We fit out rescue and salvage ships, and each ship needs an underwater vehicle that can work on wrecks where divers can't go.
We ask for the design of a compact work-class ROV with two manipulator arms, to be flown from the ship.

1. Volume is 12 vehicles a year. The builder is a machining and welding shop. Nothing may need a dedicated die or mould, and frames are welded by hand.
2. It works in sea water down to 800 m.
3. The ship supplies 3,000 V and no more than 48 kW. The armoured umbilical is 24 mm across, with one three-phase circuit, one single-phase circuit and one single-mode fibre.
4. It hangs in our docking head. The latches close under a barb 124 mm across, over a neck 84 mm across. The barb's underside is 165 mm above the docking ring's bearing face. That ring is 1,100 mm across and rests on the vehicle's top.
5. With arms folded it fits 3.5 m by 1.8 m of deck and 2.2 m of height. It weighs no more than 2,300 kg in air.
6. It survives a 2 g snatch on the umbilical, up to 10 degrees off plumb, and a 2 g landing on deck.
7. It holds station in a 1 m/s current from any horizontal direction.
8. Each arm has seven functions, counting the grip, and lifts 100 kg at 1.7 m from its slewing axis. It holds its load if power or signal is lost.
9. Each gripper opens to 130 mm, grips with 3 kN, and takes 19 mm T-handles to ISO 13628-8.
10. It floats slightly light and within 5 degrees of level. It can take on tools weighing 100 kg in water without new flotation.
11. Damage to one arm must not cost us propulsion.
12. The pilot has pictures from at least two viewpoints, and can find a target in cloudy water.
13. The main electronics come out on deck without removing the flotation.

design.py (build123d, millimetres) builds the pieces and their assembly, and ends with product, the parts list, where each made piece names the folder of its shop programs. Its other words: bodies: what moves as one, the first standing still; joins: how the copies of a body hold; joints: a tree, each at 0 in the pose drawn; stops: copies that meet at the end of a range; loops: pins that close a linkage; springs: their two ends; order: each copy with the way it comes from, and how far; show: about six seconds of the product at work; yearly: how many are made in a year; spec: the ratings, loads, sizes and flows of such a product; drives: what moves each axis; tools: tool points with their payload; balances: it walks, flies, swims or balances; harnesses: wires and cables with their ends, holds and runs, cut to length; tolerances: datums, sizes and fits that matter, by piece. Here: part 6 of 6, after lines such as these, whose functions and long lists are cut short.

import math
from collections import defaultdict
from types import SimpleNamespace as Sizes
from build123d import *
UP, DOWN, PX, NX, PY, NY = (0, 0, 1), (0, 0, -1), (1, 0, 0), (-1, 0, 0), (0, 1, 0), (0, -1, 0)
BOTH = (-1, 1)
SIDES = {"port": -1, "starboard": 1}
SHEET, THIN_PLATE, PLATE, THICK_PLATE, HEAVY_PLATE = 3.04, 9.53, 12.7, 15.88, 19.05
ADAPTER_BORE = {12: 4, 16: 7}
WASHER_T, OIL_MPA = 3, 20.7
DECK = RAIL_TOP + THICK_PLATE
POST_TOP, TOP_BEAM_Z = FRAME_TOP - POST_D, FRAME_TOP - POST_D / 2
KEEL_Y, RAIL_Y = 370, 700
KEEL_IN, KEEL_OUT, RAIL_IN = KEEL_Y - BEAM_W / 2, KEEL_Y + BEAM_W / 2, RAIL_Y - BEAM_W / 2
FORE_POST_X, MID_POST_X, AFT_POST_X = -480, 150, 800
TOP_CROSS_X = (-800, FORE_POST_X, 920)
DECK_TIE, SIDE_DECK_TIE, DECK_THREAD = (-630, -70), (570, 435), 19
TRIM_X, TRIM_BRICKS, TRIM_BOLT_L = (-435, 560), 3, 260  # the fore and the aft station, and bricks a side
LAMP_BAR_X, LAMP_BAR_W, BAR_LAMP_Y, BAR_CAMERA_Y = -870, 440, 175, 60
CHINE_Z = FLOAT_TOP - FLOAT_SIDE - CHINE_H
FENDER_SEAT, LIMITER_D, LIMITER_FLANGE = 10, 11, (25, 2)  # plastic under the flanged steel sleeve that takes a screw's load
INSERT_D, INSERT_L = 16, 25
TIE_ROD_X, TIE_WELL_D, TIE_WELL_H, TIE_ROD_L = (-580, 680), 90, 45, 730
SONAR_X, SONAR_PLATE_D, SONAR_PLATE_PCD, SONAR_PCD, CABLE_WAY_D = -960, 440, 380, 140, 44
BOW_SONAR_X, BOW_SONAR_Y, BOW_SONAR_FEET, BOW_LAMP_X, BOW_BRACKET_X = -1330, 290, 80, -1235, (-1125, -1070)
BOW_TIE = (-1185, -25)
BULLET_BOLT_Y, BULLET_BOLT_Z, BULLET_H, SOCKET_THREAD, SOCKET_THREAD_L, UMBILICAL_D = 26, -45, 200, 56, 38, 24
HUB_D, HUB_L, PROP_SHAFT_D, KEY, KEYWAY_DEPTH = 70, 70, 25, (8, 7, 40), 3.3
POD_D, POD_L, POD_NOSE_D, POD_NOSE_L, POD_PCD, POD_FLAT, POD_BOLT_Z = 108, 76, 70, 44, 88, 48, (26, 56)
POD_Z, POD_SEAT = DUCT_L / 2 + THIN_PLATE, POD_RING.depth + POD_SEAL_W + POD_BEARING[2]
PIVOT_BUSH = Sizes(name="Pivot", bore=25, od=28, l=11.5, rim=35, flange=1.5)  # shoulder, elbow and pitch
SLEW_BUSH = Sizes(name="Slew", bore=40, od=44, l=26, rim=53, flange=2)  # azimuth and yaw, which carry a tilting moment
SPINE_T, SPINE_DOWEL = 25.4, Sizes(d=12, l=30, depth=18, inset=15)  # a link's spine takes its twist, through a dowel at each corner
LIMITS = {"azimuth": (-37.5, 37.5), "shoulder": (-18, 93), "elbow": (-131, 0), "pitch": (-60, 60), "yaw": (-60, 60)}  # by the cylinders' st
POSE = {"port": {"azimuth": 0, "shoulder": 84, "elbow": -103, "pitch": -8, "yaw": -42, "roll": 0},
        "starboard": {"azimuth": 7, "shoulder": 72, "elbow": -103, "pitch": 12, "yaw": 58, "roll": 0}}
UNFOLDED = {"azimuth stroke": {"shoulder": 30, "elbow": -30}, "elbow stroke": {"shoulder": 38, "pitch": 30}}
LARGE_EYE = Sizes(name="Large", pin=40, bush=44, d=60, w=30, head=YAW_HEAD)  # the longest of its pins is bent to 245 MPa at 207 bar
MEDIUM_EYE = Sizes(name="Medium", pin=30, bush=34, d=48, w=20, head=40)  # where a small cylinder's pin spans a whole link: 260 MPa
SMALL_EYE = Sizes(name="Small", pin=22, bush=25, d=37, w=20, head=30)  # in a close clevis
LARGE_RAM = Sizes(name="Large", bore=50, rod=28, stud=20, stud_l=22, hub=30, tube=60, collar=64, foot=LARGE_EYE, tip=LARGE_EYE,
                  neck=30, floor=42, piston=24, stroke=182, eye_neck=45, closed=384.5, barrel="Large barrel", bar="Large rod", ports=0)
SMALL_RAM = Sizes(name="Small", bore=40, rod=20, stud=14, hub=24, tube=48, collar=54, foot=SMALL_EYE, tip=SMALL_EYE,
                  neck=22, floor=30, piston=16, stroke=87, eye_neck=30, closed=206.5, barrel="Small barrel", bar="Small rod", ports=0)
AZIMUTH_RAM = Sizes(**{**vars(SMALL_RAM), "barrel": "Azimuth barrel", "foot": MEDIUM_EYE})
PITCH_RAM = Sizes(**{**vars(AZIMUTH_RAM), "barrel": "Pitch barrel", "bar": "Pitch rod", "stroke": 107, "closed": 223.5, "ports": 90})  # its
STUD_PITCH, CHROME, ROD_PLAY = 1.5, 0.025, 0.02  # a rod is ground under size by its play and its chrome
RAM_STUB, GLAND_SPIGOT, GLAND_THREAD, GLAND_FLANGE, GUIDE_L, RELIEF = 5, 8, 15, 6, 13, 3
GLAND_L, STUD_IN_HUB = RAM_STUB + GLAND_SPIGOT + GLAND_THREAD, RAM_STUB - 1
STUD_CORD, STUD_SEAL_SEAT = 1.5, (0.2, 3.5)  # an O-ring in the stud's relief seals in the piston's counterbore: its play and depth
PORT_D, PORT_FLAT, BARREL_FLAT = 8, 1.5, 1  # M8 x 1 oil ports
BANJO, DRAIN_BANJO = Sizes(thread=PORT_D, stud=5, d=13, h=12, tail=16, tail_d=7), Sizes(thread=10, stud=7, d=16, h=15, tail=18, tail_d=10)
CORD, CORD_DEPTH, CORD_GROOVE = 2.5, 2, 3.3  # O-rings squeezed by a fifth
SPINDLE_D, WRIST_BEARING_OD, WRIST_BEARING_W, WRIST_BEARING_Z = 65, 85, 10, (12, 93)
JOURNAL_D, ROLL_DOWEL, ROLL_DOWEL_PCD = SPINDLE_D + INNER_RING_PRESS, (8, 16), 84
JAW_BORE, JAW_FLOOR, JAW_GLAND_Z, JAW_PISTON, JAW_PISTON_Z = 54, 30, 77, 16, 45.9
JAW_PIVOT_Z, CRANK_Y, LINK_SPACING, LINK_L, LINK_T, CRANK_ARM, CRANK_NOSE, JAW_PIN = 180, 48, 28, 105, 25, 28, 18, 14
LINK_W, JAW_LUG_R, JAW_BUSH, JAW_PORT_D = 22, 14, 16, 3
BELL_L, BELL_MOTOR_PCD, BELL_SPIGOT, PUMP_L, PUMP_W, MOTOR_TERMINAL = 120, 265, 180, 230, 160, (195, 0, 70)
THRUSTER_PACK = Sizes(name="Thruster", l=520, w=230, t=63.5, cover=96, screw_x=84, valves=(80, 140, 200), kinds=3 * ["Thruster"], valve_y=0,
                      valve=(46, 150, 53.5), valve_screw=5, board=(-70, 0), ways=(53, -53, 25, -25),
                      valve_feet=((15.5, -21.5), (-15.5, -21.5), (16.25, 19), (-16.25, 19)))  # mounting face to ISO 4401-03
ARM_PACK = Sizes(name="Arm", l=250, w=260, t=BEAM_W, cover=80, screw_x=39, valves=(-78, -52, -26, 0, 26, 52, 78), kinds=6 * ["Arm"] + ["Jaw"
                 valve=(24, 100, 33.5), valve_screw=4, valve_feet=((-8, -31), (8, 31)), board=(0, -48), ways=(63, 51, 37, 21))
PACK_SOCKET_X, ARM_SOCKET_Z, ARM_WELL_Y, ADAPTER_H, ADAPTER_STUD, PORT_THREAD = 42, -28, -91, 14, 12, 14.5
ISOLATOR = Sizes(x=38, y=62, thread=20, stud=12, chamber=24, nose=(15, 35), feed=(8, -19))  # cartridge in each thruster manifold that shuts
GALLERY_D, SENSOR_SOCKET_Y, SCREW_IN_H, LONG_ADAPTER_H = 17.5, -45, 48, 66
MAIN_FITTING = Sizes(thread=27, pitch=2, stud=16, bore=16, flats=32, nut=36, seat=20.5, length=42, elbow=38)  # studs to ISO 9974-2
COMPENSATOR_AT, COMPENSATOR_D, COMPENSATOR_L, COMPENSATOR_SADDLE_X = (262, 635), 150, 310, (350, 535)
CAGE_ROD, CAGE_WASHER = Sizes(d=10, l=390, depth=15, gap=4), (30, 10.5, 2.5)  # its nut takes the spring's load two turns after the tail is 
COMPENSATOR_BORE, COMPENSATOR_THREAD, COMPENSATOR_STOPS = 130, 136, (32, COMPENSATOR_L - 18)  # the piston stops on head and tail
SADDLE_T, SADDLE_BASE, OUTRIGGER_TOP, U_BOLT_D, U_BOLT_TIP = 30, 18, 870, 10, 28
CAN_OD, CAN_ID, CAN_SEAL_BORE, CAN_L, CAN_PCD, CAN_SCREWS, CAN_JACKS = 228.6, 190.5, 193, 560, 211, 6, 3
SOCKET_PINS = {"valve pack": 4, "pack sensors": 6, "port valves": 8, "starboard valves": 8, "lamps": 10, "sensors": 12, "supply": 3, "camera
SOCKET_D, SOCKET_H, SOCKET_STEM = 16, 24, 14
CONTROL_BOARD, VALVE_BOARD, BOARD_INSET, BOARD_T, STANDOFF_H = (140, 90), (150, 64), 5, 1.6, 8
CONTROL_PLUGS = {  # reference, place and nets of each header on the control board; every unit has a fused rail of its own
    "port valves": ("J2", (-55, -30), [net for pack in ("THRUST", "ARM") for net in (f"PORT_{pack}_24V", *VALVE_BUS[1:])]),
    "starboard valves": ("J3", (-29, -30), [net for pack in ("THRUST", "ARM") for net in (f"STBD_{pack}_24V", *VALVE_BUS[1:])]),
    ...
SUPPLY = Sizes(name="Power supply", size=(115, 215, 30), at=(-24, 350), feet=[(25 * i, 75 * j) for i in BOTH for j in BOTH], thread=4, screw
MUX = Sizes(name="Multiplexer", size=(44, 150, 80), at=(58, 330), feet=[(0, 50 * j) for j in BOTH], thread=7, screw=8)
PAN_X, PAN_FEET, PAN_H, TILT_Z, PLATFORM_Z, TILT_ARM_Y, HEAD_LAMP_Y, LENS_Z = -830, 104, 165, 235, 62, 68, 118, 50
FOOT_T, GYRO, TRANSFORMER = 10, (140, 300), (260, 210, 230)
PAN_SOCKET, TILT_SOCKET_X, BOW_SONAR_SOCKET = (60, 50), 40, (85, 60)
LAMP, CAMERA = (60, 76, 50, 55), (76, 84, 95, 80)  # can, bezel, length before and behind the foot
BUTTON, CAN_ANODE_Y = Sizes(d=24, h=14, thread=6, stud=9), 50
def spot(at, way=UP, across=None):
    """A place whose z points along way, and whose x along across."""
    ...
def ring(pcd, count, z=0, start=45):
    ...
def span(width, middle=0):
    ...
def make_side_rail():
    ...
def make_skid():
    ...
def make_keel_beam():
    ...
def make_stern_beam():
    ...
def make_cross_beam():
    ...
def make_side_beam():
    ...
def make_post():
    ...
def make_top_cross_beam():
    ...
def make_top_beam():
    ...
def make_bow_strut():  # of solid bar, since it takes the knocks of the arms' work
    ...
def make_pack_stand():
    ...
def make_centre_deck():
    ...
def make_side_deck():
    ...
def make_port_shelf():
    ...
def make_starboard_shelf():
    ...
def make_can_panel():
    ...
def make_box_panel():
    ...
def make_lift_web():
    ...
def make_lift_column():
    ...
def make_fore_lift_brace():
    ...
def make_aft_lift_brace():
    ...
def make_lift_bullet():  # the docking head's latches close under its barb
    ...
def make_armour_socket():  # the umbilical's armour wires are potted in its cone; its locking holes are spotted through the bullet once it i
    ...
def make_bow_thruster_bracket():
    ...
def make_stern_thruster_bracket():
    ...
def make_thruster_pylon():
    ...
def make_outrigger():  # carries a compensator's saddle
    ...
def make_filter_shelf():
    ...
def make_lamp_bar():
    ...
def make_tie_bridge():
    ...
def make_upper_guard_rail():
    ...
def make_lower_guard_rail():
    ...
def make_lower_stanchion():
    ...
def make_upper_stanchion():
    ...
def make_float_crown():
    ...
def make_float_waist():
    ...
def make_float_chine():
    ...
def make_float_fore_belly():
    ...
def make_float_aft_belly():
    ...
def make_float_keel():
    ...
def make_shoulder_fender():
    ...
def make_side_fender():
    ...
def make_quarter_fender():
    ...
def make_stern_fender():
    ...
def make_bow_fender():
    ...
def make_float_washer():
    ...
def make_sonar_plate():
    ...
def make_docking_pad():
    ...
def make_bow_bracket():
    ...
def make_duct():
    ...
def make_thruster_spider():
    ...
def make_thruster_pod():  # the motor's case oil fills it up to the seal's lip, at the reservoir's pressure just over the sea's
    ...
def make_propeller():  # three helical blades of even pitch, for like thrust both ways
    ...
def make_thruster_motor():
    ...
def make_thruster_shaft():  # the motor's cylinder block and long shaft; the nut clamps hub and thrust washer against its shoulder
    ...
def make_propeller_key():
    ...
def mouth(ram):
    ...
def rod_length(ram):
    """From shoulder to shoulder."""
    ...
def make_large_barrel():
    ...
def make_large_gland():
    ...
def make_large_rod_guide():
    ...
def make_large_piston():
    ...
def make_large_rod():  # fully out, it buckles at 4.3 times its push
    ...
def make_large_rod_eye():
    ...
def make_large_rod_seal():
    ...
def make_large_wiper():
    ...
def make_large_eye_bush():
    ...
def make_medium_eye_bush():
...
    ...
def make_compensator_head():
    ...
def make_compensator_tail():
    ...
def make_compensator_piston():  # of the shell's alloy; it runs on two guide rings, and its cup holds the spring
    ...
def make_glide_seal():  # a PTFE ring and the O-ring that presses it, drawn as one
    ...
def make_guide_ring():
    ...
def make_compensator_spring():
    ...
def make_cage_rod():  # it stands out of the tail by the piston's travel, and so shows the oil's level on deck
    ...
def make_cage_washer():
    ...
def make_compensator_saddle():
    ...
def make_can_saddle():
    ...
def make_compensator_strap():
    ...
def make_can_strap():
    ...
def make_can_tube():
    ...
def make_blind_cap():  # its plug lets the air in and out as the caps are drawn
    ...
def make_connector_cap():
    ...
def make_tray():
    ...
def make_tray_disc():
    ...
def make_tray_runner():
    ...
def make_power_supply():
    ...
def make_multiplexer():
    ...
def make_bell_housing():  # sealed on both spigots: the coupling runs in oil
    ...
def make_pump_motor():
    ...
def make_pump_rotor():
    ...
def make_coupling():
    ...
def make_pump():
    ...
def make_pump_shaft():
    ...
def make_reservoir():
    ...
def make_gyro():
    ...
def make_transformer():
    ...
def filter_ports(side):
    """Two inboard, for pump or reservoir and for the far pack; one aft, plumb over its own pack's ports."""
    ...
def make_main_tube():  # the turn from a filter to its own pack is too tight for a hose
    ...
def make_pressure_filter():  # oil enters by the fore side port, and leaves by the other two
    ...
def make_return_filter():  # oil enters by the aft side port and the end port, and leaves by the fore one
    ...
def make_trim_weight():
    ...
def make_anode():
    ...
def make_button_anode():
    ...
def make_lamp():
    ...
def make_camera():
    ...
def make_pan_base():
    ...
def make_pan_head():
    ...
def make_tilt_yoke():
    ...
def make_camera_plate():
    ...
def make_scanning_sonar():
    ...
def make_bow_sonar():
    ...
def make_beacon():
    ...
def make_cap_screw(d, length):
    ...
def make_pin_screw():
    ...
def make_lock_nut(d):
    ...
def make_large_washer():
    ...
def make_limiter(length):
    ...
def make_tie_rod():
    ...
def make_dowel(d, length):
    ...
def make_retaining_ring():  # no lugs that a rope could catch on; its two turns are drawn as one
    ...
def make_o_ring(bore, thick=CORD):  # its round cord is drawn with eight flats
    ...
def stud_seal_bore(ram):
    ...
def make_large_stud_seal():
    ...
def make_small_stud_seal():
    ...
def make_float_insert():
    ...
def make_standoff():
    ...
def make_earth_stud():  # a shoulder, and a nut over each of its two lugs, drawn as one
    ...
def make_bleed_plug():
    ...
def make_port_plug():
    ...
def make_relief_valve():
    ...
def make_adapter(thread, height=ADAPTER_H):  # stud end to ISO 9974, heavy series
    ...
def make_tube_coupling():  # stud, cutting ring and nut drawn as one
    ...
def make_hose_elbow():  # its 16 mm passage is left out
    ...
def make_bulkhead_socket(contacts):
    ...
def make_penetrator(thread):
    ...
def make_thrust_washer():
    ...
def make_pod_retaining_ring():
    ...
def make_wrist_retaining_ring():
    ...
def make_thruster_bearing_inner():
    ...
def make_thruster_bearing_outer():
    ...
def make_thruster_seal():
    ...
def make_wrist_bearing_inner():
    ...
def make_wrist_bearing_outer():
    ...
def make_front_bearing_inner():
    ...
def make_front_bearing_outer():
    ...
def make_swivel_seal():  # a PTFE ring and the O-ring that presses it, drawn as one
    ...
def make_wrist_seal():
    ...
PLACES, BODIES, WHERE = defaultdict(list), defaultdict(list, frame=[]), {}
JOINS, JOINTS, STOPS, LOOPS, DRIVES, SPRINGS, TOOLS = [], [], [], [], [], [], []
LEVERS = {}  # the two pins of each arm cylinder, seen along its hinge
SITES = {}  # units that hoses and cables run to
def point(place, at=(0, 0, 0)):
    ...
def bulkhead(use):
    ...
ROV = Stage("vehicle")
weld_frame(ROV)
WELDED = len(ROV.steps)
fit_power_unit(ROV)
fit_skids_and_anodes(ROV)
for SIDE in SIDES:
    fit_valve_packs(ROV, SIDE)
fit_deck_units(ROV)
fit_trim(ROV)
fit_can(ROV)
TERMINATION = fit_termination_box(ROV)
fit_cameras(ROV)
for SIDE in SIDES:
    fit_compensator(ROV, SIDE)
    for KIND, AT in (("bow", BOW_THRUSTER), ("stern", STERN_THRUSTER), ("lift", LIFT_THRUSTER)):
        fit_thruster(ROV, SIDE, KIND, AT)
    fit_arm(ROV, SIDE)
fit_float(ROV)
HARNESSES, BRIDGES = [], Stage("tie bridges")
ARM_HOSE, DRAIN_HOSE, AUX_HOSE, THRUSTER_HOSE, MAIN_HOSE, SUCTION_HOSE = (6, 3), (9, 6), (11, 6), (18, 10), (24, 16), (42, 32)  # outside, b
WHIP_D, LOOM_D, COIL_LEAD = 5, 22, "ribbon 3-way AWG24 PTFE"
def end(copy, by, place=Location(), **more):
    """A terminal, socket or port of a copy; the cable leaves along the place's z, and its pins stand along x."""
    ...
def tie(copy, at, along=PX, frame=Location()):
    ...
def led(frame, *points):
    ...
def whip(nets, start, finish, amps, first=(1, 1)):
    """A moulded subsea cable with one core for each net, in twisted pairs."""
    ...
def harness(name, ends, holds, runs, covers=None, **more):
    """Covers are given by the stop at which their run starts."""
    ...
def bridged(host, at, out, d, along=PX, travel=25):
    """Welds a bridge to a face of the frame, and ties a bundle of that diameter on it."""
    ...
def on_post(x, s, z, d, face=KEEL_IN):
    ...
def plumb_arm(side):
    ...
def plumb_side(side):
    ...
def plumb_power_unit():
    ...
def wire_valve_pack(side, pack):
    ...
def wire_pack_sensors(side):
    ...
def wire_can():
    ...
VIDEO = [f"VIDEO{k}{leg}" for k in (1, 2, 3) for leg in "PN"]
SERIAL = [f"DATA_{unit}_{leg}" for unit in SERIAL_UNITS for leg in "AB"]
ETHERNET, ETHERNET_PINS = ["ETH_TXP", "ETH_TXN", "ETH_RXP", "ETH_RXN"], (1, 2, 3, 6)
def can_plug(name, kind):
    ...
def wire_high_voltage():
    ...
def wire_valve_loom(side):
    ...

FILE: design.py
def wire_instruments():
    frame, nets = SITES["frame"], {name: plug[2] for name, plug in CONTROL_PLUGS.items()}

    def rear(copy):
        return end(copy, "M12 4", spot(((LAMP if copy.startswith("Lamp") else CAMERA)[3], 0, LENS_Z), PX), keyed="length of its branch")

    ends = {"lamps": can_plug("lamps", "M17 10"), "sensors": can_plug("sensors", "M17 12"), "cameras": can_plug("cameras", "M17 12"),
            "sonar": can_plug("sonar", "M17 6"), "bow lamp": rear(SITES["bow lamp"]),
            **{f"{side} {piece.lower()}": rear(SITES["bar"][piece, s]) for side, s in SIDES.items() for piece in ("Lamp", "Camera")},
            "pan": end("Pan base-1", "M17 12", spot((PAN_SOCKET[0], 0, PAN_SOCKET[1]), PX)), "gyro": end("Gyro-1", "M12 4", spot((GYRO[1] / 2, 0, GYRO[0] / 2 + 2 * FOOT_T), PX)),
            "top sonar": end("Scanning sonar-1", "lead", spot((0, 0, -10), DOWN)), "bow sonar": end("Bow sonar-1", "M12 8", spot((0, -BOW_SONAR_SOCKET[0], BOW_SONAR_SOCKET[1]), NY))}
    whips = [whip(nets["lamps"][:4], "lamps", "pan", 1)]
    for k, unit in enumerate(("port lamp", "starboard lamp", "bow lamp"), 2):
        whips.append(whip(nets["lamps"][2 * k:2 * k + 2], "lamps", unit, 1, (2 * k + 1, 1)))
    for k, (unit, pin) in enumerate((("pan", 5), ("port camera", 1), ("starboard camera", 1))):
        whips.append(whip(nets["cameras"][2 * k:2 * k + 2] + VIDEO[2 * k:2 * k + 2], "cameras", unit, 0.25, (4 * k + 1, pin)))
    for k, (unit, pin) in enumerate((("pan", 9), ("gyro", 1), ("top sonar", 1))):
        whips.append(whip(nets["sensors"][2 * k:2 * k + 2] + SERIAL[2 * k:2 * k + 2], "sensors", unit, 0.8, (4 * k + 1, pin)))
    whips.append({**whip(nets["sonar"] + ETHERNET, "sonar", "bow sonar", 0.85), "kind": "6x0.34 black subsea cable with 100 ohm pairs", "d": WHIP_D + 1})
    along = {f"beam {x}": bridged(frame.top[-1], (x, -KEEL_Y, POST_TOP), DOWN, LOOM_D) for x in (560, 340)}
    along.update({"mid post": on_post(MID_POST_X, -1, 820, LOOM_D, KEEL_OUT), **{f"beam {x}": bridged(frame.top[-1], (x, -KEEL_Y, POST_TOP), DOWN, LOOM_D) for x in (-60, -280)}})
    holds = {"post": on_post(AFT_POST_X, -1, 820, LOOM_D, KEEL_OUT), **along, "cross": bridged(frame.top_cross[1], (FORE_POST_X, -100, POST_TOP), DOWN, LOOM_D),
             "bow": bridged(frame.top_cross[0], (TOP_CROSS_X[0], 310, POST_TOP), DOWN, 9), "bracket": tie("Bow bracket-1", (BOW_TIE[0], BOW_SONAR_Y + BOW_TIE[1] - 12, CHINE_Z - THIN_PLATE - 2.8)),
             "fork": {"at": [-1010, 280, 990], "along": [-0.8, 0, 0.6]},
             "bar": bridged("Lamp bar-1", (LAMP_BAR_X + 30, 0, POST_TOP - THIN_PLATE), DOWN, WHIP_D), "deck": tie("Centre deck-1", (*DECK_TIE, DECK + 5.5), PY)}
    runs = [["lamps", (970, -540, 725), (880, -440, 815), "post"], ["sensors", (1010, -565, 710), (885, -450, 800), "post"], ["cameras", (940, -520, 770), (880, -425, 825), "post"],
            ["sonar", (985, -535, 780), (885, -435, 835), "post"],
            ["gyro", (1180, -545, 300), (1070, -560, 615), "sensors"], ["post", *along, (-380, -250, 825), "cross"],
            *[["cross", (-660, s * y, 800), f"{side} {unit}"] for side, s in SIDES.items() for unit, y in (("lamp", 150), ("camera", 50))],
            ["cross", (-640, -30, 820), "bar", (-950, 0, 870), (SONAR_X, 0, 1060), "top sonar"], ["cross", (-620, 150, 820), "bow", (-920, 290, 900), "fork"],
            ["fork", "bow lamp"], ["fork", "bracket", (-1270, 170, 1050), (-1325, 115, 1110), "bow sonar"],
            ["cross", (-560, -130, 720), (-600, -160, 230), "deck", (-650, -5, 185), "pan"]]
    harness("instrument loom", ends, holds, runs, {"post": "spiral", **dict.fromkeys(("lamps", "sensors", "cameras"), "ties")}, cables=whips)
    yoke, (left, camera, right) = WHERE["Tilt yoke-1"], SITES["head"]
    harness("camera head loom", {"yoke": end("Tilt yoke-1", "lead", spot((TILT_SOCKET_X, TILT_ARM_Y, 0), PX)), "left": rear(left), "camera": rear(camera), "right": rear(right)}, {},
            [["yoke", *led(yoke, *way), unit] for unit, way in (("left", [(95, 62, 70), (150, -55, 95)]), ("camera", [(150, 55, 70)]), ("right", [(125, 93, 60)]))],
            cables=[whip(nets["lamps"][:2], "yoke", "left", 1), whip(nets["lamps"][2:4], "yoke", "right", 1, (3, 1)),
                    whip(nets["cameras"][:2] + VIDEO[:2], "yoke", "camera", 0.25, (5, 1))])


for SIDE in SIDES:
    plumb_arm(SIDE)
    plumb_side(SIDE)
    wire_valve_loom(SIDE)
    for PACK in (THRUSTER_PACK, ARM_PACK):
        wire_valve_pack(SIDE, PACK)
    wire_pack_sensors(SIDE)
plumb_power_unit()
wire_can()
wire_high_voltage()
wire_instruments()
ROV.steps[WELDED:WELDED] = BRIDGES.steps


# ======== Bill of pieces
ALLOY, STAINLESS, BRONZE, ACETAL = "aluminium 6061-T6", "stainless steel 316", "phosphor bronze", "acetal (POM)"
STRONG_STAINLESS = STAINLESS  # strain-hardened bar to ASTM A276 condition S: it yields at 450 MPa or more, stays under 35 HRC, and takes no heat treatment
BLACK, PALE, BRIGHT, GREY, YELLOW = "#1b1c20 paint", "#bdbdb7 paint", "#c4c7cc paint", "#8b909a paint", "#e0cb1c paint"
PIECES = {}


def thread(d, pitch, start, end, male=False, at=(0, 0)):
    return {"male": male, "d": d, "pitch": pitch, "from": [*at, start], "to": [*at, end]}


def port_thread(place, d, pitch, depth):
    return {"male": False, "d": d, "pitch": pitch, "from": point(place), "to": point(place, (0, 0, -depth))}


def made(names, material, finish, **more):
    for name in names.split(", "):
        PIECES[name] = {"folder": name.lower().replace(" ", "_"), "material": material, "finish": finish, **more}


def bought(name, what, finish="stainless steel", grams=None, material="stainless steel", **more):
    PIECES[name] = {"bought": what, "finish": finish, "material": material, **({"grams": grams} if grams else {}), **more}


made("Stern beam, Keel beam, Cross beam, Side beam, Side rail, Post, Top beam, Top cross beam, Bow strut, Pack stand, Centre deck, Side deck, Port shelf, "
     "Starboard shelf, Filter shelf, Lift column, Lift web, Lamp bar, Box panel, Can panel, Bow thruster bracket, Stern thruster bracket, Thruster pylon, "
     "Fore lift brace, Aft lift brace, Outrigger, Tie bridge, Camera plate, Propeller", ALLOY, BLACK)
made("Lower guard rail, Upper guard rail, Lower stanchion, Upper stanchion", ALLOY, "#9a9ca0 paint")
made("Float crown, Float waist, Float chine, Float fore belly, Float aft belly, Float keel", "foam", YELLOW)
made("Bow fender, Shoulder fender, Side fender, Quarter fender, Stern fender, Skid, Sonar plate, Docking pad, Compensator saddle, Can saddle", "HDPE", "#222224 plastic")
made("Duct", ACETAL, "#55595e plastic")
made("Thruster spider, Thruster pod, Bell housing, Thruster manifold, Arm manifold, Termination box, Square cover, Compensator tail", ALLOY, "#3a3d42 paint")
made("Long cover, Bow bracket, Float washer", ALLOY, BRIGHT)
made("Can tube, Blind cap, Connector cap", ALLOY, "#93a0ab paint")
made("Tray", "aluminium 5052-H32", "aluminium")
made("Long gasket, Square gasket", "rubber NBR", "black rubber")
made("Valve board, Control board", "FR4", "green")
made("Lift bullet", STAINLESS, "stainless steel", threads=[thread(SOCKET_THREAD, 2, BULLET_H, BULLET_H - 40)])
made("Armour socket", STAINLESS, "stainless steel", threads=[thread(SOCKET_THREAD, 2, -4, -SOCKET_THREAD_L, True)])
made("Compensator shell", ALLOY, GREY, threads=[thread(COMPENSATOR_THREAD, 2, 0, 16), thread(COMPENSATOR_THREAD, 2, COMPENSATOR_L, COMPENSATOR_L - 16)])
made("Compensator head", ALLOY, GREY, threads=[thread(COMPENSATOR_THREAD, 2, -4, -18, True)])
PIECES["Compensator tail"]["threads"] = PIECES["Compensator head"]["threads"]
made("Compensator piston", ALLOY, "aluminium")
made("Tray disc, Tray runner, " + ", ".join(SPACERS), ACETAL, "#d8d8d2 plastic")
made("Compensator spring", "stainless spring steel 301", "stainless steel")
made("Base foot plate, Base top plate, Base block, Base post, Yoke, Upper arm right, Upper arm left, Upper arm spine, Forearm right, Forearm left, "
     "Forearm spine, Knuckle, Wrist fork, Wrist housing, Palm", ALLOY, PALE)
made(", ".join(PINS) + ", Jaw crank, Jaw link, Finger, Palm pin, Finger pin", STRONG_STAINLESS, "stainless steel")
made("Main tube, " + ", ".join(CAPS.values()), STAINLESS, "stainless steel")
for RAM in (LARGE_RAM, SMALL_RAM, AZIMUTH_RAM, PITCH_RAM):
    made(RAM.barrel, STAINLESS, "stainless steel", threads=[thread(RAM.bore + 4, 1.5, mouth(RAM), mouth(RAM) - GLAND_THREAD + RELIEF)])
    made(RAM.bar, STRONG_STAINLESS, "chrome", threads=[thread(RAM.stud, STUD_PITCH, -RELIEF, -RAM.piston - STUD_IN_HUB, True)])
PIECES["Large rod"]["threads"].append(thread(LARGE_RAM.stud, STUD_PITCH, rod_length(LARGE_RAM) + RELIEF, rod_length(LARGE_RAM) + LARGE_RAM.stud_l, True))
made("Large rod eye", STRONG_STAINLESS, "stainless steel", threads=[thread(LARGE_RAM.stud, STUD_PITCH, -LARGE_RAM.eye_neck, LARGE_RAM.stud_l - LARGE_RAM.eye_neck + 1)])

# Pistons and rod eyes are tightened past their cylinder's pull: M20 with 160 N m to 45 kN, M14 with 65 N m to 26 kN.
for RAM in (LARGE_RAM, SMALL_RAM):
    made(f"{RAM.name} gland", BRONZE, "bronze", threads=[thread(RAM.bore + 4, 1.5, -RELIEF, 1 - GLAND_THREAD, True)])
    made(f"{RAM.name} rod guide", BRONZE, "bronze")
    made(f"{RAM.name} piston", BRONZE, "bronze", threads=[thread(RAM.stud, STUD_PITCH, RAM.piston - STUD_SEAL_SEAT[1], -RAM_STUB)])
    bought(f"{RAM.name} stud seal", f"ORING {stud_seal_bore(RAM)}x{STUD_CORD}", "black rubber", material="rubber NBR")
    bought(f"{RAM.name} rod seal", f"hydraulic rod seal {RAM.rod} x {RAM.rod + 8} x 5, polyurethane u-cup, 400 bar", "blue rubber", material="polyurethane rubber")
    bought(f"{RAM.name} wiper", f"rod wiper seal {RAM.rod} x {RAM.rod + 6} x 4, nbr", "black rubber", material="rubber NBR")
for EYE in (LARGE_EYE, MEDIUM_EYE, SMALL_EYE):
    bought(f"{EYE.name} eye bush", f"wrapped composite bush {EYE.pin} x {EYE.bush} x {EYE.w}, bronze backed, PTFE lined", "bronze", material="bronze")
made("Wrist spindle", STAINLESS, "stainless steel", threads=[thread(64, 1.5, WRIST_BEARING_Z[0] - 2, 2, True)])
made("Spindle nut", BRONZE, "bronze", threads=[thread(64, 1.5, 9, 0)])
made("Jaw gland, Jaw slipper", BRONZE, "bronze")
made("Jaw piston", BRONZE, "bronze", threads=[thread(LARGE_RAM.stud, STUD_PITCH, JAW_PISTON - STUD_SEAL_SEAT[1], -RAM_STUB)])
made("Jaw rod", STRONG_STAINLESS, "stainless steel", threads=[thread(LARGE_RAM.stud, STUD_PITCH, JAW_PISTON_Z + JAW_PISTON - RELIEF, JAW_PISTON_Z - STUD_IN_HUB, True)])

for NAME, GRAMS, MORE in (("Thruster motor", 3000, {}), ("Thruster shaft", 1700, {"threads": [thread(16, 2, -POD_Z - POD_L - HUB_L / 2, -POD_Z - POD_L - HUB_L / 2 - 26, True)]})):
    bought(NAME, "hydraulic piston thruster motor 19 cc, 250 bar, for 5 kN of thrust both ways, keyed shaft 25 mm with shoulder", "stainless steel", GRAMS, **MORE)
ROLL_THREADS = [port_thread(place, d, 1, 9) for place, d in roll_motor_ports()]
for NAME, GRAMS, MORE in (("Roll motor", 2400, {"threads": ROLL_THREADS}), ("Roll rotor", 900, {})):
    bought(NAME, "hydraulic orbital motor 80 cc, 207 bar, short bearingless, with case drain", PALE, GRAMS, **MORE)
for NAME, GRAMS, MORE in (("Pump motor", 150000, {"threads": [thread(12, 1.75, 0, 25, at=point(p)[:2]) for p in ring(BELL_MOTOR_PCD, 4)]}), ("Pump rotor", 65000, {})):
    bought(NAME, "oil-filled subsea induction motor 45 kW, 3000 V, 4 poles, with winding temperature transmitter", "#2a2d33 paint", GRAMS, "steel", **MORE)
for NAME, GRAMS in (("Pump", 26000), ("Pump shaft", 6500)):
    bought(NAME, "axial piston pump 71 cc, pressure compensated, 207 bar, with relief valve, SAE C", BLACK, GRAMS, "steel")
for NAME, GRAMS, MORE in (("Pan base", 4200, {}), ("Pan head", 3600, {}),
                          ("Tilt yoke", 900, {"threads": [thread(8, 1.25, PLATFORM_Z, PLATFORM_Z - 13, at=(0, s * TILT_ARM_Y)) for s in BOTH]})):
    bought(NAME, "subsea pan and tilt actuator 24 V, 30 N m, worm gears, with slip rings", BLACK, GRAMS, "aluminium", **MORE)
for RING in ("inner", "outer"):
    bought(f"Thruster bearing {RING}", "deep groove ball bearing 6006, 30 x 55 x 13", "steel", material="steel")
    bought(f"Wrist bearing {RING}", "thin section ball bearing 61813, 65 x 85 x 10", "steel", material="steel")
    bought(f"Front bearing {RING}", "thin section ball bearing 61814, 70 x 90 x 10", "steel", material="steel")
FOOT_THREAD = [thread(8, 1.25, 0, 13)]
bought("Coupling", "curved-tooth gear coupling, splined hubs 42 and 31.75", "steel", 2600, "steel")
bought("Reservoir", "compensated oil reservoir 16 litres, spring and rolling diaphragm, level output 0 to 5 V", "#2a2d33 paint", 42000, "aluminium")
for NAME, WHAT in (("Pressure filter", "pressure filter 3 micron, 250 bar, 160 l/min, left-hand head with one inlet and two outlets, bypass 6 bar"),
                   ("Return filter", "return filter 10 micron, 25 bar, 160 l/min, right-hand head with two inlets and one outlet, bypass 3 bar")):
    bought(NAME, f"hydraulic {WHAT}", GREY, 7500, threads=[port_thread(filter_ports(1)[2], MAIN_FITTING.thread, MAIN_FITTING.pitch, MAIN_FITTING.stud + 3)])
bought("Transformer", "oil-filled subsea transformer 3000 V to 230 V, 1 kVA, self-compensated, output fused 4 A", "#3a3d42 paint", 38000, "steel")
bought("Gyro", "subsea gyro compass with depth sensor, 24 V 12 W, RS-485", BRIGHT, 13000, "titanium")
bought("Scanning sonar", "scanning sonar 675 kHz, 24 V 12 W, RS-485", "#7d8db0 paint", 4800, "aluminium")
bought("Bow sonar", "imaging sonar 24 V 20 W, 100 Mbit Ethernet", "#a9a9ad paint", 4200, "aluminium", threads=[thread(8, 1.25, 0, 13, at=(0, y)) for y in span(BOW_SONAR_FEET)])
bought("Beacon", "self-contained acoustic locator beacon", YELLOW, 900, "plastic")
bought("Lamp", "subsea LED lamp 24 V 24 W", "#dcdcdc paint", 650, "aluminium", threads=FOOT_THREAD)
bought("Camera", "subsea colour camera 24 V 6 W", BRIGHT, 1500, "titanium", threads=FOOT_THREAD)
bought("Trim weight", "coated lead trim weight 21 kg, 200 x 150 x 65", "#2a2d33 paint", 21300, "lead")
bought("Anode", "zinc anode 130 x 50", "zinc", material="zinc")
bought("Button anode", "zinc button anode 24 x 14, cast on an M6 stud", "zinc", material="zinc", threads=[thread(BUTTON.thread, 1, 0, -BUTTON.stud, True)])
bought("Thruster valve", "proportional hydraulic valve 4/3 to ISO 4401-03, 30 l/min, 250 bar, two coils 24 V 8 W", "steel", 1900, "steel")
for NAME, FLOW in (("Arm valve", "5 l/min"), ("Jaw valve", "0.7 l/min, adjustable pressure limit")):
    bought(NAME, f"proportional hydraulic valve 4/3, pressure compensated, 0 to {FLOW}, with pilot-operated checks and reliefs, 250 bar, two coils 24 V 5 W", "steel", 480, "steel")
bought("Isolation valve", "hydraulic cartridge poppet valve 2/2, normally shut, M20 x 1.5 with seals, 30 l/min, 250 bar, coil 24 V 8 W", "steel", 260, "steel",
       threads=[thread(ISOLATOR.thread, 1.5, 0, -ISOLATOR.stud, True)])
for NAME, WHAT in (("Pressure transducer", "pressure and temperature transducer 0 to 250 bar, for use in oil at depth, 24 V, two outputs 0 to 5 V"),
                   ("Level sensor", "subsea ultrasonic piston position sensor 0 to 250 mm, 24 V, output 0 to 5 V"),
                   ("Check valve", "straight hydraulic hose adapter with check valve, free toward its stud")):
    bought(NAME, f"{WHAT}, M12 x 1.5 with seal", threads=[thread(12, 1.5, 0, -ADAPTER_STUD, True)])
for UNIT, WHAT, FINISH, GRAMS in ((SUPPLY, "enclosed power supply 230 V to 24 V, 350 W", "aluminium", 760),
                                  (MUX, "single-fibre multiplexer 24 V 8 W: three video, three RS-485, one TTL serial and one Ethernet channel", "#2850a0 paint", 520)):
    bought(UNIT.name, WHAT, FINISH, GRAMS, "aluminium", threads=[thread(4, 0.7, 0, UNIT.thread, at=foot) for foot in UNIT.feet])
bought("Terminal strip", "terminal block 7 ways, the outer two earthed to its feet, 3.6 kV in oil, 30 A", "#d8d8d2 plastic", 380, "plastic")
SOCKET_THREADS = [thread(SOCKET_D, 1.5, 0, -SOCKET_STEM, True)]
for USE, SIZE in SOCKET_PINS.items():
    bought(bulkhead(USE), f"subsea bulkhead socket M16 x 1.5, {SIZE} contacts, 300 V, keyed, with face seal and leads", threads=SOCKET_THREADS)
bought(bulkhead("fibre"), "subsea optical bulkhead socket M16 x 1.5, one single-mode fibre, with face seal and LC lead", threads=SOCKET_THREADS)
bought("Splice tray", "fibre splice tray 100 x 70 x 10 with lid, for use in oil", "#d8d8d2 plastic", 40, "plastic")
for SIZE in (16, 32):
    bought(f"Penetrator M{SIZE}", f"subsea cable gland M{SIZE} x 1.5", threads=[thread(SIZE, 1.5, 0, -SOCKET_STEM, True)])
for SIZE in ADAPTER_BORE:
    bought(f"Adapter M{SIZE}", f"straight hydraulic hose adapter M{SIZE} x 1.5 with seal", threads=[thread(SIZE, 1.5, 0, -ADAPTER_STUD, True)])
bought("Long adapter", "long straight hydraulic hose adapter M12 x 1.5 with seal", threads=[thread(12, 1.5, 0, -ADAPTER_STUD, True)])
for NAME, SIZE in (("Compensator strap", COMPENSATOR_D), ("Can strap", CAN_OD)):
    bought(NAME, f"U-bolt M10 for {SIZE:.0f} mm pipe, A4", threads=[thread(U_BOLT_D, 1.5, 10, -U_BOLT_TIP, True, (x, 0)) for x in span(SIZE + U_BOLT_D)])
for NAME, SIZE, HOSE in (("Banjo", BANJO, ARM_HOSE), ("Drain banjo", DRAIN_BANJO, DRAIN_HOSE)):
    bought(NAME, f"banjo hose fitting M{SIZE.thread} x 1 with bonded seals, DN{HOSE[1]}", threads=[thread(SIZE.thread, 1, 0, -SIZE.stud, True)])
for NAME, WHAT in (("Tube coupling", "stud coupling with nut and cutting ring"), ("Hose elbow", "adjustable stud elbow")):
    bought(NAME, f"hydraulic {WHAT}, 3/4 in, M27 x 2", threads=[thread(MAIN_FITTING.thread, MAIN_FITTING.pitch, 0, -MAIN_FITTING.stud, True)])
bought("Bleed plug", "screw plug DIN 908 M8 x 1 with seal", threads=[thread(PORT_D, 1, 0, -8, True)])
bought("Port plug", "screw plug DIN 908 M12 x 1.5 with seal", threads=[thread(12, 1.5, 0, -12, True)])
bought("Relief valve", "subsea relief valve M12 x 1.5 with seal, opens to the sea at 1.4 bar", threads=[thread(12, 1.5, 0, -ADAPTER_STUD, True)])
bought("Glide seal", "low-friction piston glide seal for 130 mm, groove 119 x 4.2, PTFE on nbr", "black rubber", material="rubber NBR")
bought("Guide ring", "split piston guide ring 130 x 127 x 5.5, filled PTFE strip", "#4a4038 plastic", material="PTFE", flexible=True)
bought("Standoff", "hexagon standoff M3 x 8, male and female", "brass", material="brass", threads=[thread(3, 0.5, 0, -6, True), thread(3, 0.5, STANDOFF_H, STANDOFF_H - 6)])
bought("Earth stud", "earth stud M4 with serrated lock washers and two nuts", "brass", material="brass", threads=[thread(4, 0.7, 0, -10, True)])
bought("Float insert", "bonded threaded insert M8, 16 x 25, A4", threads=[thread(8, 1.25, 0, 3 - INSERT_L)])
for BUSH in (PIVOT_BUSH, SLEW_BUSH):
    bought(f"{BUSH.name} bush", f"flanged composite bush {BUSH.bore} x {BUSH.od} x {BUSH.l}, flange {BUSH.rim}, bronze backed", "bronze", material="bronze")
bought("Jaw bush", f"wrapped composite bush {JAW_PIN} x {JAW_BUSH} x {LINK_T}, bronze backed, PTFE lined", "bronze", material="bronze")
bought("Thruster seal", "rotary shaft seal 30 x 55 x 7, pressure type for 5 bar, single lip, nbr with stainless spring", "black rubber", material="rubber NBR")
bought("Thrust washer", "ISO7089 M24")
bought("Pod retaining ring", "spiral retaining ring for a 55 mm bore, 1.15 thick, groove 57.4 x 1.3, stainless", material="stainless spring steel", flexible=True)
bought("Wrist seal", "rotary shaft seal 75 x 90 x 8, pressure type for 5 bar with an outer lip, nbr", "black rubber", material="rubber NBR")
bought("Wrist retaining ring", "spiral retaining ring for a 90 mm bore, 1.15 thick, groove 92.8 x 1.3, stainless", material="stainless spring steel", flexible=True)
bought("Propeller key", "parallel key DIN6885 A 8 x 7 x 40, A4")
bought("Large washer", "large washer ISO 7093 M16, A4")
bought("Tie rod", f"ROD M16x{TIE_ROD_L}")
bought("Cage rod", f"ROD M{CAGE_ROD.d}x{CAGE_ROD.l}")
bought("Cage washer", "large washer ISO 7093 M10, A4")
bought("Pin screw", "ISO10642 M6x16")
bought("Dowel", "ISO2338 {}x{}".format(*ROLL_DOWEL))
bought("Spine dowel", f"ISO2338 {SPINE_DOWEL.d}x{SPINE_DOWEL.l}")
bought("Retaining ring", "two-turn spiral retaining ring for a 14 mm shaft, 0.89 thick, groove 13.14 x 1, stainless", material="stainless spring steel", flexible=True)
bought("Swivel seal", "rotary glide seal for 65 mm, groove 72.5 x 3.2, PTFE on nbr, 300 bar", "black rubber", material="rubber NBR")
# Screws and nuts are A4-80. Threads without a lock nut or seal, those of pistons, rod eyes and glands too, take locking compound.
# O-rings are 90 Shore A in the cylinders, and 70 elsewhere.
for NAME in PLACES:
    KIND, _, SIZE = NAME.rpartition(" ")
    if KIND in ("Cap screw", "Lock nut"):
        bought(NAME, {"Cap screw": "ISO4762 ", "Lock nut": "ISO10511 "}[KIND] + SIZE)
    elif KIND == "Limiter":
        bought(NAME, f"flanged compression limiter sleeve for M8, {LIMITER_D} x {SIZE}, A4")
    elif KIND == "O-ring":
        bought(NAME, f"ORING {SIZE}x{CORD}", "black rubber", material="rubber NBR")


def posed(side, **angles):
    values = {}
    for name, angle in angles.items():
        turn = angle - POSE[side].get(name, 0)
        if name in LIMITS:
            anchor, lever = LEVERS[side, name]
            values[f"{side} {name} stroke"] = round((lever.rotate(Axis.Z, turn) - anchor).length - (lever - anchor).length, 1)
        else:
            values[f"{side} {name}"] = turn
    return values


for JOINT in JOINTS:  # stowed under the float, an arm unfolds before it slews or straightens
    SIDE, _, AXIS = JOINT["name"].partition(" ")
    if AXIS in UNFOLDED:
        JOINT["after"] = posed(SIDE, **UNFOLDED[AXIS])


def spun(turns):
    return {"pump": 360 * turns, **{f"{side} {kind} thruster": 360 * turns for side in SIDES for kind in ("bow", "stern", "lift")}}


SHOW = [
    {"move": {**spun(2), "camera pan": -25, "camera tilt": -15, **posed("port", azimuth=-12, shoulder=42, elbow=-45, pitch=-12, yaw=0, jaw=14),
              **posed("starboard", azimuth=10, shoulder=52, elbow=-52, pitch=-20, yaw=5, jaw=14)}, "seconds": 2},
    {"move": {**spun(3), "port jaw": -2, "starboard jaw": -2}, "seconds": 0.7},
    {"move": {**spun(4), "camera pan": 35, "camera tilt": 10, **posed("port", azimuth=15, shoulder=58, elbow=-60, pitch=25, yaw=20, roll=180),
              **posed("starboard", roll=-180)}, "seconds": 1.5},
    {"move": {**spun(6), "camera pan": 0, "camera tilt": 0, **posed("port", **POSE["port"], jaw=0), **posed("starboard", **POSE["starboard"], jaw=0)}, "seconds": 1.8},
]


def placed(name, piece):
    return [place * piece for place in PLACES[name]]


if __name__ == "__main__":
    assembly = Compound(children=[
        *placed("Stern beam", make_stern_beam()),  # Stern beam
        *placed("Keel beam", make_keel_beam()),  # Keel beam
        *placed("Cross beam", make_cross_beam()),  # Cross beam
        *placed("Centre deck", make_centre_deck()),  # Centre deck
        *placed("Side beam", make_side_beam()),  # Side beam
        *placed("Side rail", make_side_rail()),  # Side rail
        *placed("Port shelf", make_port_shelf()),  # Port shelf
        *placed("Side deck", make_side_deck()),  # Side deck
        *placed("Pack stand", make_pack_stand()),  # Pack stand
        *placed("Filter shelf", make_filter_shelf()),  # Filter shelf
        *placed("Post", make_post()),  # Post
        *placed("Top beam", make_top_beam()),  # Top beam
        *placed("Starboard shelf", make_starboard_shelf()),  # Starboard shelf
        *placed("Lower stanchion", make_lower_stanchion()),  # Lower stanchion
        *placed("Lower guard rail", make_lower_guard_rail()),  # Lower guard rail
        *placed("Upper stanchion", make_upper_stanchion()),  # Upper stanchion
        *placed("Upper guard rail", make_upper_guard_rail()),  # Upper guard rail
        *placed("Bow strut", make_bow_strut()),  # Bow strut
        *placed("Top cross beam", make_top_cross_beam()),  # Top cross beam
        *placed("Lift column", make_lift_column()),  # Lift column
        *placed("Lift web", make_lift_web()),  # Lift web
        *placed("Fore lift brace", make_fore_lift_brace()),  # Fore lift brace
        *placed("Aft lift brace", make_aft_lift_brace()),  # Aft lift brace
        *placed("Lamp bar", make_lamp_bar()),  # Lamp bar
        *placed("Box panel", make_box_panel()),  # Box panel
        *placed("Can panel", make_can_panel()),  # Can panel
        *placed("Bow thruster bracket", make_bow_thruster_bracket()),  # Bow thruster bracket
        *placed("Stern thruster bracket", make_stern_thruster_bracket()),  # Stern thruster bracket
        *placed("Thruster pylon", make_thruster_pylon()),  # Thruster pylon
        *placed("Outrigger", make_outrigger()),  # Outrigger
        *placed("Pump motor", make_pump_motor()),  # Pump motor
        *placed("Pump rotor", make_pump_rotor()),  # Pump rotor
        *placed("Coupling", make_coupling()),  # Coupling
        *placed("Bell housing", make_bell_housing()),  # Bell housing
        *placed("Pump", make_pump()),  # Pump
        *placed("Pump shaft", make_pump_shaft()),  # Pump shaft
        *placed("Skid", make_skid()),  # Skid
        *placed("Limiter 10", make_limiter(10)),  # Limiter 10
        *placed("Anode", make_anode()),  # Anode
        *placed("Button anode", make_button_anode()),  # Button anode
        *placed("Thruster manifold", make_thruster_manifold()),  # Thruster manifold
        *placed("Bulkhead socket 3", make_bulkhead_socket(3)),  # Bulkhead socket 3
        *placed("Bulkhead socket 4", make_bulkhead_socket(4)),  # Bulkhead socket 4
        *placed("Bulkhead socket 6", make_bulkhead_socket(6)),  # Bulkhead socket 6
        *placed("Bulkhead socket 8", make_bulkhead_socket(8)),  # Bulkhead socket 8
        *placed("Bulkhead socket 10", make_bulkhead_socket(10)),  # Bulkhead socket 10
        *placed("Bulkhead socket 12", make_bulkhead_socket(12)),  # Bulkhead socket 12
        *placed("Optical bulkhead", make_bulkhead_socket(1)),  # Optical bulkhead
        *placed("Thruster valve", make_thruster_valve()),  # Thruster valve
        *placed("Isolation valve", make_isolation_valve()),  # Isolation valve
        *placed("Pressure transducer", make_pressure_transducer()),  # Pressure transducer
        *placed("Long adapter", make_adapter(12, LONG_ADAPTER_H)),  # Long adapter
        *placed("Check valve", make_adapter(12)),  # Check valve
        *placed("Standoff", make_standoff()),  # Standoff
        *placed("Valve board", make_valve_board()),  # Valve board
        *placed("Long gasket", make_long_gasket()),  # Long gasket
        *placed("Long cover", make_long_cover()),  # Long cover
        *placed("Adapter M16", make_adapter(16)),  # Adapter M16
        *placed("Tube coupling", make_tube_coupling()),  # Tube coupling
        *placed("Hose elbow", make_hose_elbow()),  # Hose elbow
        *placed("Main tube", make_main_tube()),  # Main tube
        *placed("Adapter M12", make_adapter(12)),  # Adapter M12
        *placed("Arm manifold", make_arm_manifold()),  # Arm manifold
        *placed("Arm valve", make_arm_valve()),  # Arm valve
        *placed("Jaw valve", make_jaw_valve()),  # Jaw valve
        *placed("Square gasket", make_square_gasket()),  # Square gasket
        *placed("Square cover", make_square_cover()),  # Square cover
        *placed("Bleed plug", make_bleed_plug()),  # Bleed plug
        *placed("Port plug", make_port_plug()),  # Port plug
        *placed("Reservoir", make_reservoir()),  # Reservoir
        *placed("Gyro", make_gyro()),  # Gyro
        *placed("Transformer", make_transformer()),  # Transformer
        *placed("Pressure filter", make_pressure_filter()),  # Pressure filter
        *placed("Return filter", make_return_filter()),  # Return filter
        *placed("Trim weight", make_trim_weight()),  # Trim weight
        *placed("Large washer", make_large_washer()),  # Large washer
        *placed("Tray", make_tray()),  # Tray
        *placed("Tray disc", make_tray_disc()),  # Tray disc
        *placed("Tray runner", make_tray_runner()),  # Tray runner
        *placed("Earth stud", make_earth_stud()),  # Earth stud
        *placed("Control board", make_control_board()),  # Control board
        *placed("Power supply", make_power_supply()),  # Power supply
        *placed("Multiplexer", make_multiplexer()),  # Multiplexer
        *placed("Can tube", make_can_tube()),  # Can tube
        *placed("Connector cap", make_connector_cap()),  # Connector cap
        *placed("Blind cap", make_blind_cap()),  # Blind cap
        *placed("Can saddle", make_can_saddle()),  # Can saddle
        *placed("Can strap", make_can_strap()),  # Can strap
        *placed("Termination box", make_termination_box()),  # Termination box
        *placed("Penetrator M32", make_penetrator(32)),  # Penetrator M32
        *placed("Penetrator M16", make_penetrator(16)),  # Penetrator M16
        *placed("Terminal strip", make_terminal_strip()),  # Terminal strip
        *placed("Splice tray", make_splice_tray()),  # Splice tray
        *placed("Pan base", make_pan_base()),  # Pan base
        *placed("Pan head", make_pan_head()),  # Pan head
        *placed("Tilt yoke", make_tilt_yoke()),  # Tilt yoke
        *placed("Camera plate", make_camera_plate()),  # Camera plate
        *placed("Lamp", make_lamp()),  # Lamp
        *placed("Camera", make_camera()),  # Camera
        *placed("Compensator shell", make_compensator_shell()),  # Compensator shell
        *placed("Compensator piston", make_compensator_piston()),  # Compensator piston
        *placed("Glide seal", make_glide_seal()),  # Glide seal
        *placed("Guide ring", make_guide_ring()),  # Guide ring
        *placed("Relief valve", make_relief_valve()),  # Relief valve
        *placed("Compensator head", make_compensator_head()),  # Compensator head
        *placed("Compensator spring", make_compensator_spring()),  # Compensator spring
        *placed("Compensator tail", make_compensator_tail()),  # Compensator tail
        *placed("Cage rod", make_cage_rod()),  # Cage rod
        *placed("Cage washer", make_cage_washer()),  # Cage washer
        *placed("Level sensor", make_level_sensor()),  # Level sensor
        *placed("Compensator saddle", make_compensator_saddle()),  # Compensator saddle
        *placed("Compensator strap", make_compensator_strap()),  # Compensator strap
        *placed("Thruster pod", make_thruster_pod()),  # Thruster pod
        *placed("Thruster spider", make_thruster_spider()),  # Thruster spider
        *placed("Thruster bearing outer", make_thruster_bearing_outer()),  # Thruster bearing outer
        *placed("Thruster bearing inner", make_thruster_bearing_inner()),  # Thruster bearing inner
        *placed("Thruster seal", make_thruster_seal()),  # Thruster seal
        *placed("Pod retaining ring", make_pod_retaining_ring()),  # Pod retaining ring
        *placed("Thrust washer", make_thrust_washer()),  # Thrust washer
        *placed("Thruster motor", make_thruster_motor()),  # Thruster motor
        *placed("Thruster shaft", make_thruster_shaft()),  # Thruster shaft
        *placed("Propeller key", make_propeller_key()),  # Propeller key
        *placed("Propeller", make_propeller()),  # Propeller
        *placed("Duct", make_duct()),  # Duct
        *placed("Small gland", make_small_gland()),  # Small gland
        *placed("Small rod seal", make_small_rod_seal()),  # Small rod seal
        *placed("Small rod guide", make_small_rod_guide()),  # Small rod guide
        *placed("Small wiper", make_small_wiper()),  # Small wiper
        *placed("Small rod", make_small_rod()),  # Small rod
        *placed("Small piston", make_small_piston()),  # Small piston
        *placed("Small stud seal", make_small_stud_seal()),  # Small stud seal
        *placed("Small barrel", make_small_barrel()),  # Small barrel
        *placed("Azimuth barrel", make_azimuth_barrel()),  # Azimuth barrel
        *placed("Small eye bush", make_small_eye_bush()),  # Small eye bush
        *placed("Medium eye bush", make_medium_eye_bush()),  # Medium eye bush
        *placed("Banjo", make_banjo()),  # Banjo
        *placed("Drain banjo", make_drain_banjo()),  # Drain banjo
        *placed("Large gland", make_large_gland()),  # Large gland
        *placed("Large rod seal", make_large_rod_seal()),  # Large rod seal
        *placed("Large rod guide", make_large_rod_guide()),  # Large rod guide
        *placed("Large wiper", make_large_wiper()),  # Large wiper
        *placed("Large rod", make_large_rod()),  # Large rod
        *placed("Large piston", make_large_piston()),  # Large piston
        *placed("Large stud seal", make_large_stud_seal()),  # Large stud seal
        *placed("Large barrel", make_large_barrel()),  # Large barrel
        *placed("Large rod eye", make_large_rod_eye()),  # Large rod eye
        *placed("Large eye bush", make_large_eye_bush()),  # Large eye bush
        *placed("Pitch rod", make_pitch_rod()),  # Pitch rod
        *placed("Pitch barrel", make_pitch_barrel()),  # Pitch barrel
        *placed("Base foot plate", make_base_foot_plate()),  # Base foot plate
        *placed("Base ram pin", make_base_ram_pin()),  # Base ram pin
        *placed("Base spacer", make_base_spacer()),  # Base spacer
        *placed("Yoke", make_yoke()),  # Yoke
        *placed("Pivot bush", make_pivot_bush()),  # Pivot bush
        *placed("Slew bush", make_slew_bush()),  # Slew bush
        *placed("Clevis pin", make_clevis_pin()),  # Clevis pin
        *placed("Small pin cap", make_small_pin_cap()),  # Small pin cap
        *placed("Medium pin cap", make_medium_pin_cap()),  # Medium pin cap
        *placed("Pin screw", make_pin_screw()),  # Pin screw
        *placed("Forearm spacer", make_forearm_spacer()),  # Forearm spacer
        *placed("Sunk ram pin", make_sunk_ram_pin()),  # Sunk ram pin
        *placed("Large pin cap", make_large_pin_cap()),  # Large pin cap
        *placed("Base block", make_base_block()),  # Base block
        *placed("Base post", make_base_post()),  # Base post
        *placed("Base top plate", make_base_top_plate()),  # Base top plate
        *placed("Azimuth pin", make_azimuth_pin()),  # Azimuth pin
        *placed("Pivot cap", make_pivot_cap()),  # Pivot cap
        *placed("Upper arm spine", make_upper_arm_spine()),  # Upper arm spine
        *placed("Upper arm right", make_upper_arm_right()),  # Upper arm right
        *placed("Upper arm left", make_upper_arm_left()),  # Upper arm left
        *placed("Forearm spine", make_forearm_spine()),  # Forearm spine
        *placed("Forearm right", make_forearm_right()),  # Forearm right
        *placed("Forearm left", make_forearm_left()),  # Forearm left
        *placed("Main pin", make_main_pin()),  # Main pin
        *placed("Upper spacer", make_upper_spacer()),  # Upper spacer
        *placed("Upper ram pin", make_upper_ram_pin()),  # Upper ram pin
        *placed("Wrist housing", make_wrist_housing()),  # Wrist housing
        *placed("Swivel seal", make_swivel_seal()),  # Swivel seal
        *placed("Wrist bearing outer", make_wrist_bearing_outer()),  # Wrist bearing outer
        *placed("Wrist bearing inner", make_wrist_bearing_inner()),  # Wrist bearing inner
        *placed("Front bearing outer", make_front_bearing_outer()),  # Front bearing outer
        *placed("Front bearing inner", make_front_bearing_inner()),  # Front bearing inner
        *placed("Wrist retaining ring", make_wrist_retaining_ring()),  # Wrist retaining ring
        *placed("Wrist seal", make_wrist_seal()),  # Wrist seal
        *placed("Wrist spindle", make_wrist_spindle()),  # Wrist spindle
        *placed("Spindle nut", make_spindle_nut()),  # Spindle nut
        *placed("Jaw gland", make_jaw_gland()),  # Jaw gland
        *placed("Palm", make_palm()),  # Palm
        *placed("Jaw rod", make_jaw_rod()),  # Jaw rod
        *placed("Jaw piston", make_jaw_piston()),  # Jaw piston
        *placed("Jaw crank", make_jaw_crank()),  # Jaw crank
        *placed("Jaw link", make_jaw_link()),  # Jaw link
        *placed("Jaw bush", make_jaw_bush()),  # Jaw bush
        *placed("Jaw slipper", make_jaw_slipper()),  # Jaw slipper
        *placed("Palm pin", make_palm_pin()),  # Palm pin
        *placed("Retaining ring", make_retaining_ring()),  # Retaining ring
        *placed("Finger", make_finger()),  # Finger
        *placed("Finger pin", make_finger_pin()),  # Finger pin
        *placed("Roll motor", make_roll_motor()),  # Roll motor
        *placed("Roll rotor", make_roll_rotor()),  # Roll rotor
        *placed("Dowel", make_dowel(*ROLL_DOWEL)),  # Dowel
        *placed("Spine dowel", make_dowel(SPINE_DOWEL.d, SPINE_DOWEL.l)),  # Spine dowel
        *placed("Wrist fork", make_wrist_fork()),  # Wrist fork
        *placed("Knuckle", make_knuckle()),  # Knuckle
        *placed("Yaw pin", make_yaw_pin()),  # Yaw pin
        *placed("Tail pin", make_tail_pin()),  # Tail pin
        *placed("Pitch pin", make_pitch_pin()),  # Pitch pin
        *placed("Short spacer", make_short_spacer()),  # Short spacer
        *placed("Long spacer", make_long_spacer()),  # Long spacer
        *placed("Forearm ram pin", make_forearm_ram_pin()),  # Forearm ram pin
        *placed("Float chine", make_float_chine()),  # Float chine
        *placed("Float waist", make_float_waist()),  # Float waist
        *placed("Float crown", make_float_crown()),  # Float crown
        *placed("Float fore belly", make_float_fore_belly()),  # Float fore belly
        *placed("Float aft belly", make_float_aft_belly()),  # Float aft belly

        *placed("Float keel", make_float_keel()),  # Float keel
        *placed("Float insert", make_float_insert()),  # Float insert
        *placed("Shoulder fender", make_shoulder_fender()),  # Shoulder fender
        *placed("Side fender", make_side_fender()),  # Side fender
        *placed("Quarter fender", make_quarter_fender()),  # Quarter fender
        *placed("Stern fender", make_stern_fender()),  # Stern fender
        *placed("Bow fender", make_bow_fender()),  # Bow fender
        *placed("Float washer", make_float_washer()),  # Float washer
        *placed("Tie rod", make_tie_rod()),  # Tie rod
        *placed("Sonar plate", make_sonar_plate()),  # Sonar plate
        *placed("Docking pad", make_docking_pad()),  # Docking pad
        *placed("Limiter 19.05", make_limiter(19.05)),  # Limiter 19.05
        *placed("Scanning sonar", make_scanning_sonar()),  # Scanning sonar
        *placed("Beacon", make_beacon()),  # Beacon
        *placed("Bow bracket", make_bow_bracket()),  # Bow bracket
        *placed("Bow sonar", make_bow_sonar()),  # Bow sonar
        *placed("Lift bullet", make_lift_bullet()),  # Lift bullet
        *placed("Armour socket", make_armour_socket()),  # Armour socket
        *placed("Tie bridge", make_tie_bridge()),  # Tie bridge
        *placed("Cap screw M3x6", make_cap_screw(3, 6)),  # Cap screw M3x6
        *placed("Cap screw M4x6", make_cap_screw(4, 6)),  # Cap screw M4x6
        *placed("Cap screw M4x8", make_cap_screw(4, 8)),  # Cap screw M4x8
        *placed("Cap screw M4x40", make_cap_screw(4, 40)),  # Cap screw M4x40
        *placed("Cap screw M5x12", make_cap_screw(5, 12)),  # Cap screw M5x12
        *placed("Cap screw M5x60", make_cap_screw(5, 60)),  # Cap screw M5x60
        *placed("Cap screw M6x16", make_cap_screw(6, 16)),  # Cap screw M6x16
        *placed("Cap screw M6x25", make_cap_screw(6, 25)),  # Cap screw M6x25
        *placed("Cap screw M6x30", make_cap_screw(6, 30)),  # Cap screw M6x30
        *placed("Cap screw M6x70", make_cap_screw(6, 70)),  # Cap screw M6x70
        *placed("Cap screw M8x20", make_cap_screw(8, 20)),  # Cap screw M8x20
        *placed("Cap screw M8x25", make_cap_screw(8, 25)),  # Cap screw M8x25
        *placed("Cap screw M8x35", make_cap_screw(8, 35)),  # Cap screw M8x35
        *placed("Cap screw M8x45", make_cap_screw(8, 45)),  # Cap screw M8x45
        *placed("Cap screw M8x100", make_cap_screw(8, 100)),  # Cap screw M8x100
        *placed("Cap screw M10x25", make_cap_screw(10, 25)),  # Cap screw M10x25
        *placed("Cap screw M10x35", make_cap_screw(10, 35)),  # Cap screw M10x35
        *placed("Cap screw M12x35", make_cap_screw(12, 35)),  # Cap screw M12x35
        *placed("Cap screw M12x40", make_cap_screw(12, 40)),  # Cap screw M12x40
        *placed("Cap screw M16x130", make_cap_screw(16, 130)),  # Cap screw M16x130
        *placed("Cap screw M16x180", make_cap_screw(16, 180)),  # Cap screw M16x180
        *placed("Cap screw M16x260", make_cap_screw(16, TRIM_BOLT_L)),  # Cap screw M16x260
        *placed("Lock nut M4", make_lock_nut(4)),  # Lock nut M4
        *placed("Lock nut M8", make_lock_nut(8)),  # Lock nut M8
        *placed("Lock nut M10", make_lock_nut(10)),  # Lock nut M10
        *placed("Lock nut M16", make_lock_nut(16)),  # Lock nut M16
        *placed("O-ring 35.5", make_o_ring(35.5)),  # O-ring 35.5
        *placed("O-ring 45.5", make_o_ring(45.5)),  # O-ring 45.5
        *placed("O-ring 49.5", make_o_ring(49.5)),  # O-ring 49.5
        *placed("O-ring 59.5", make_o_ring(59.5)),  # O-ring 59.5
        *placed("O-ring 84.5", make_o_ring(84.5)),  # O-ring 84.5
        *placed("O-ring 125.5", make_o_ring(125.5)),  # O-ring 125.5
        *placed("O-ring 126.5", make_o_ring(126.5)),  # O-ring 126.5
        *placed("O-ring 179.5", make_o_ring(179.5)),  # O-ring 179.5
        *placed("O-ring 188.5", make_o_ring(188.5)),  # O-ring 188.5
    ])

product = {
    "name": "Compact work-class ROV with two seven-function arms",
    "yearly": 12,
    "pieces": PIECES, "bodies": BODIES, "joins": JOINS, "joints": JOINTS, "stops": STOPS, "loops": LOOPS, "springs": SPRINGS, "drives": DRIVES, "tools": TOOLS,
    "harnesses": HARNESSES,
    "tolerances": {"together": [[f"{link} spine", f"{link} {which}"] for link in ("Upper arm", "Forearm") for which in ("right", "left")]},
    "order": ROV.steps,
    "show": SHOW,
    "balances": True,
    # With syntactic foam, oil and 128 kg of trim lead it weighs about 2030 kg, floats about 2 degrees from level at most with about 4 kg of lift,
    # and hangs 4 degrees bow down from its umbilical.
    "spec": {"grams": 1880000,
             "volts": 3000, "watts": 48000,
             "loads": [{"in": f"{ram.barrel}-{k + 1}", "bar": 10 * OIL_MPA}  # both arms work from the one pump
                       for ram in (LARGE_RAM, SMALL_RAM, AZIMUTH_RAM, PITCH_RAM) for k in range(len(PLACES[ram.barrel]))]},
}
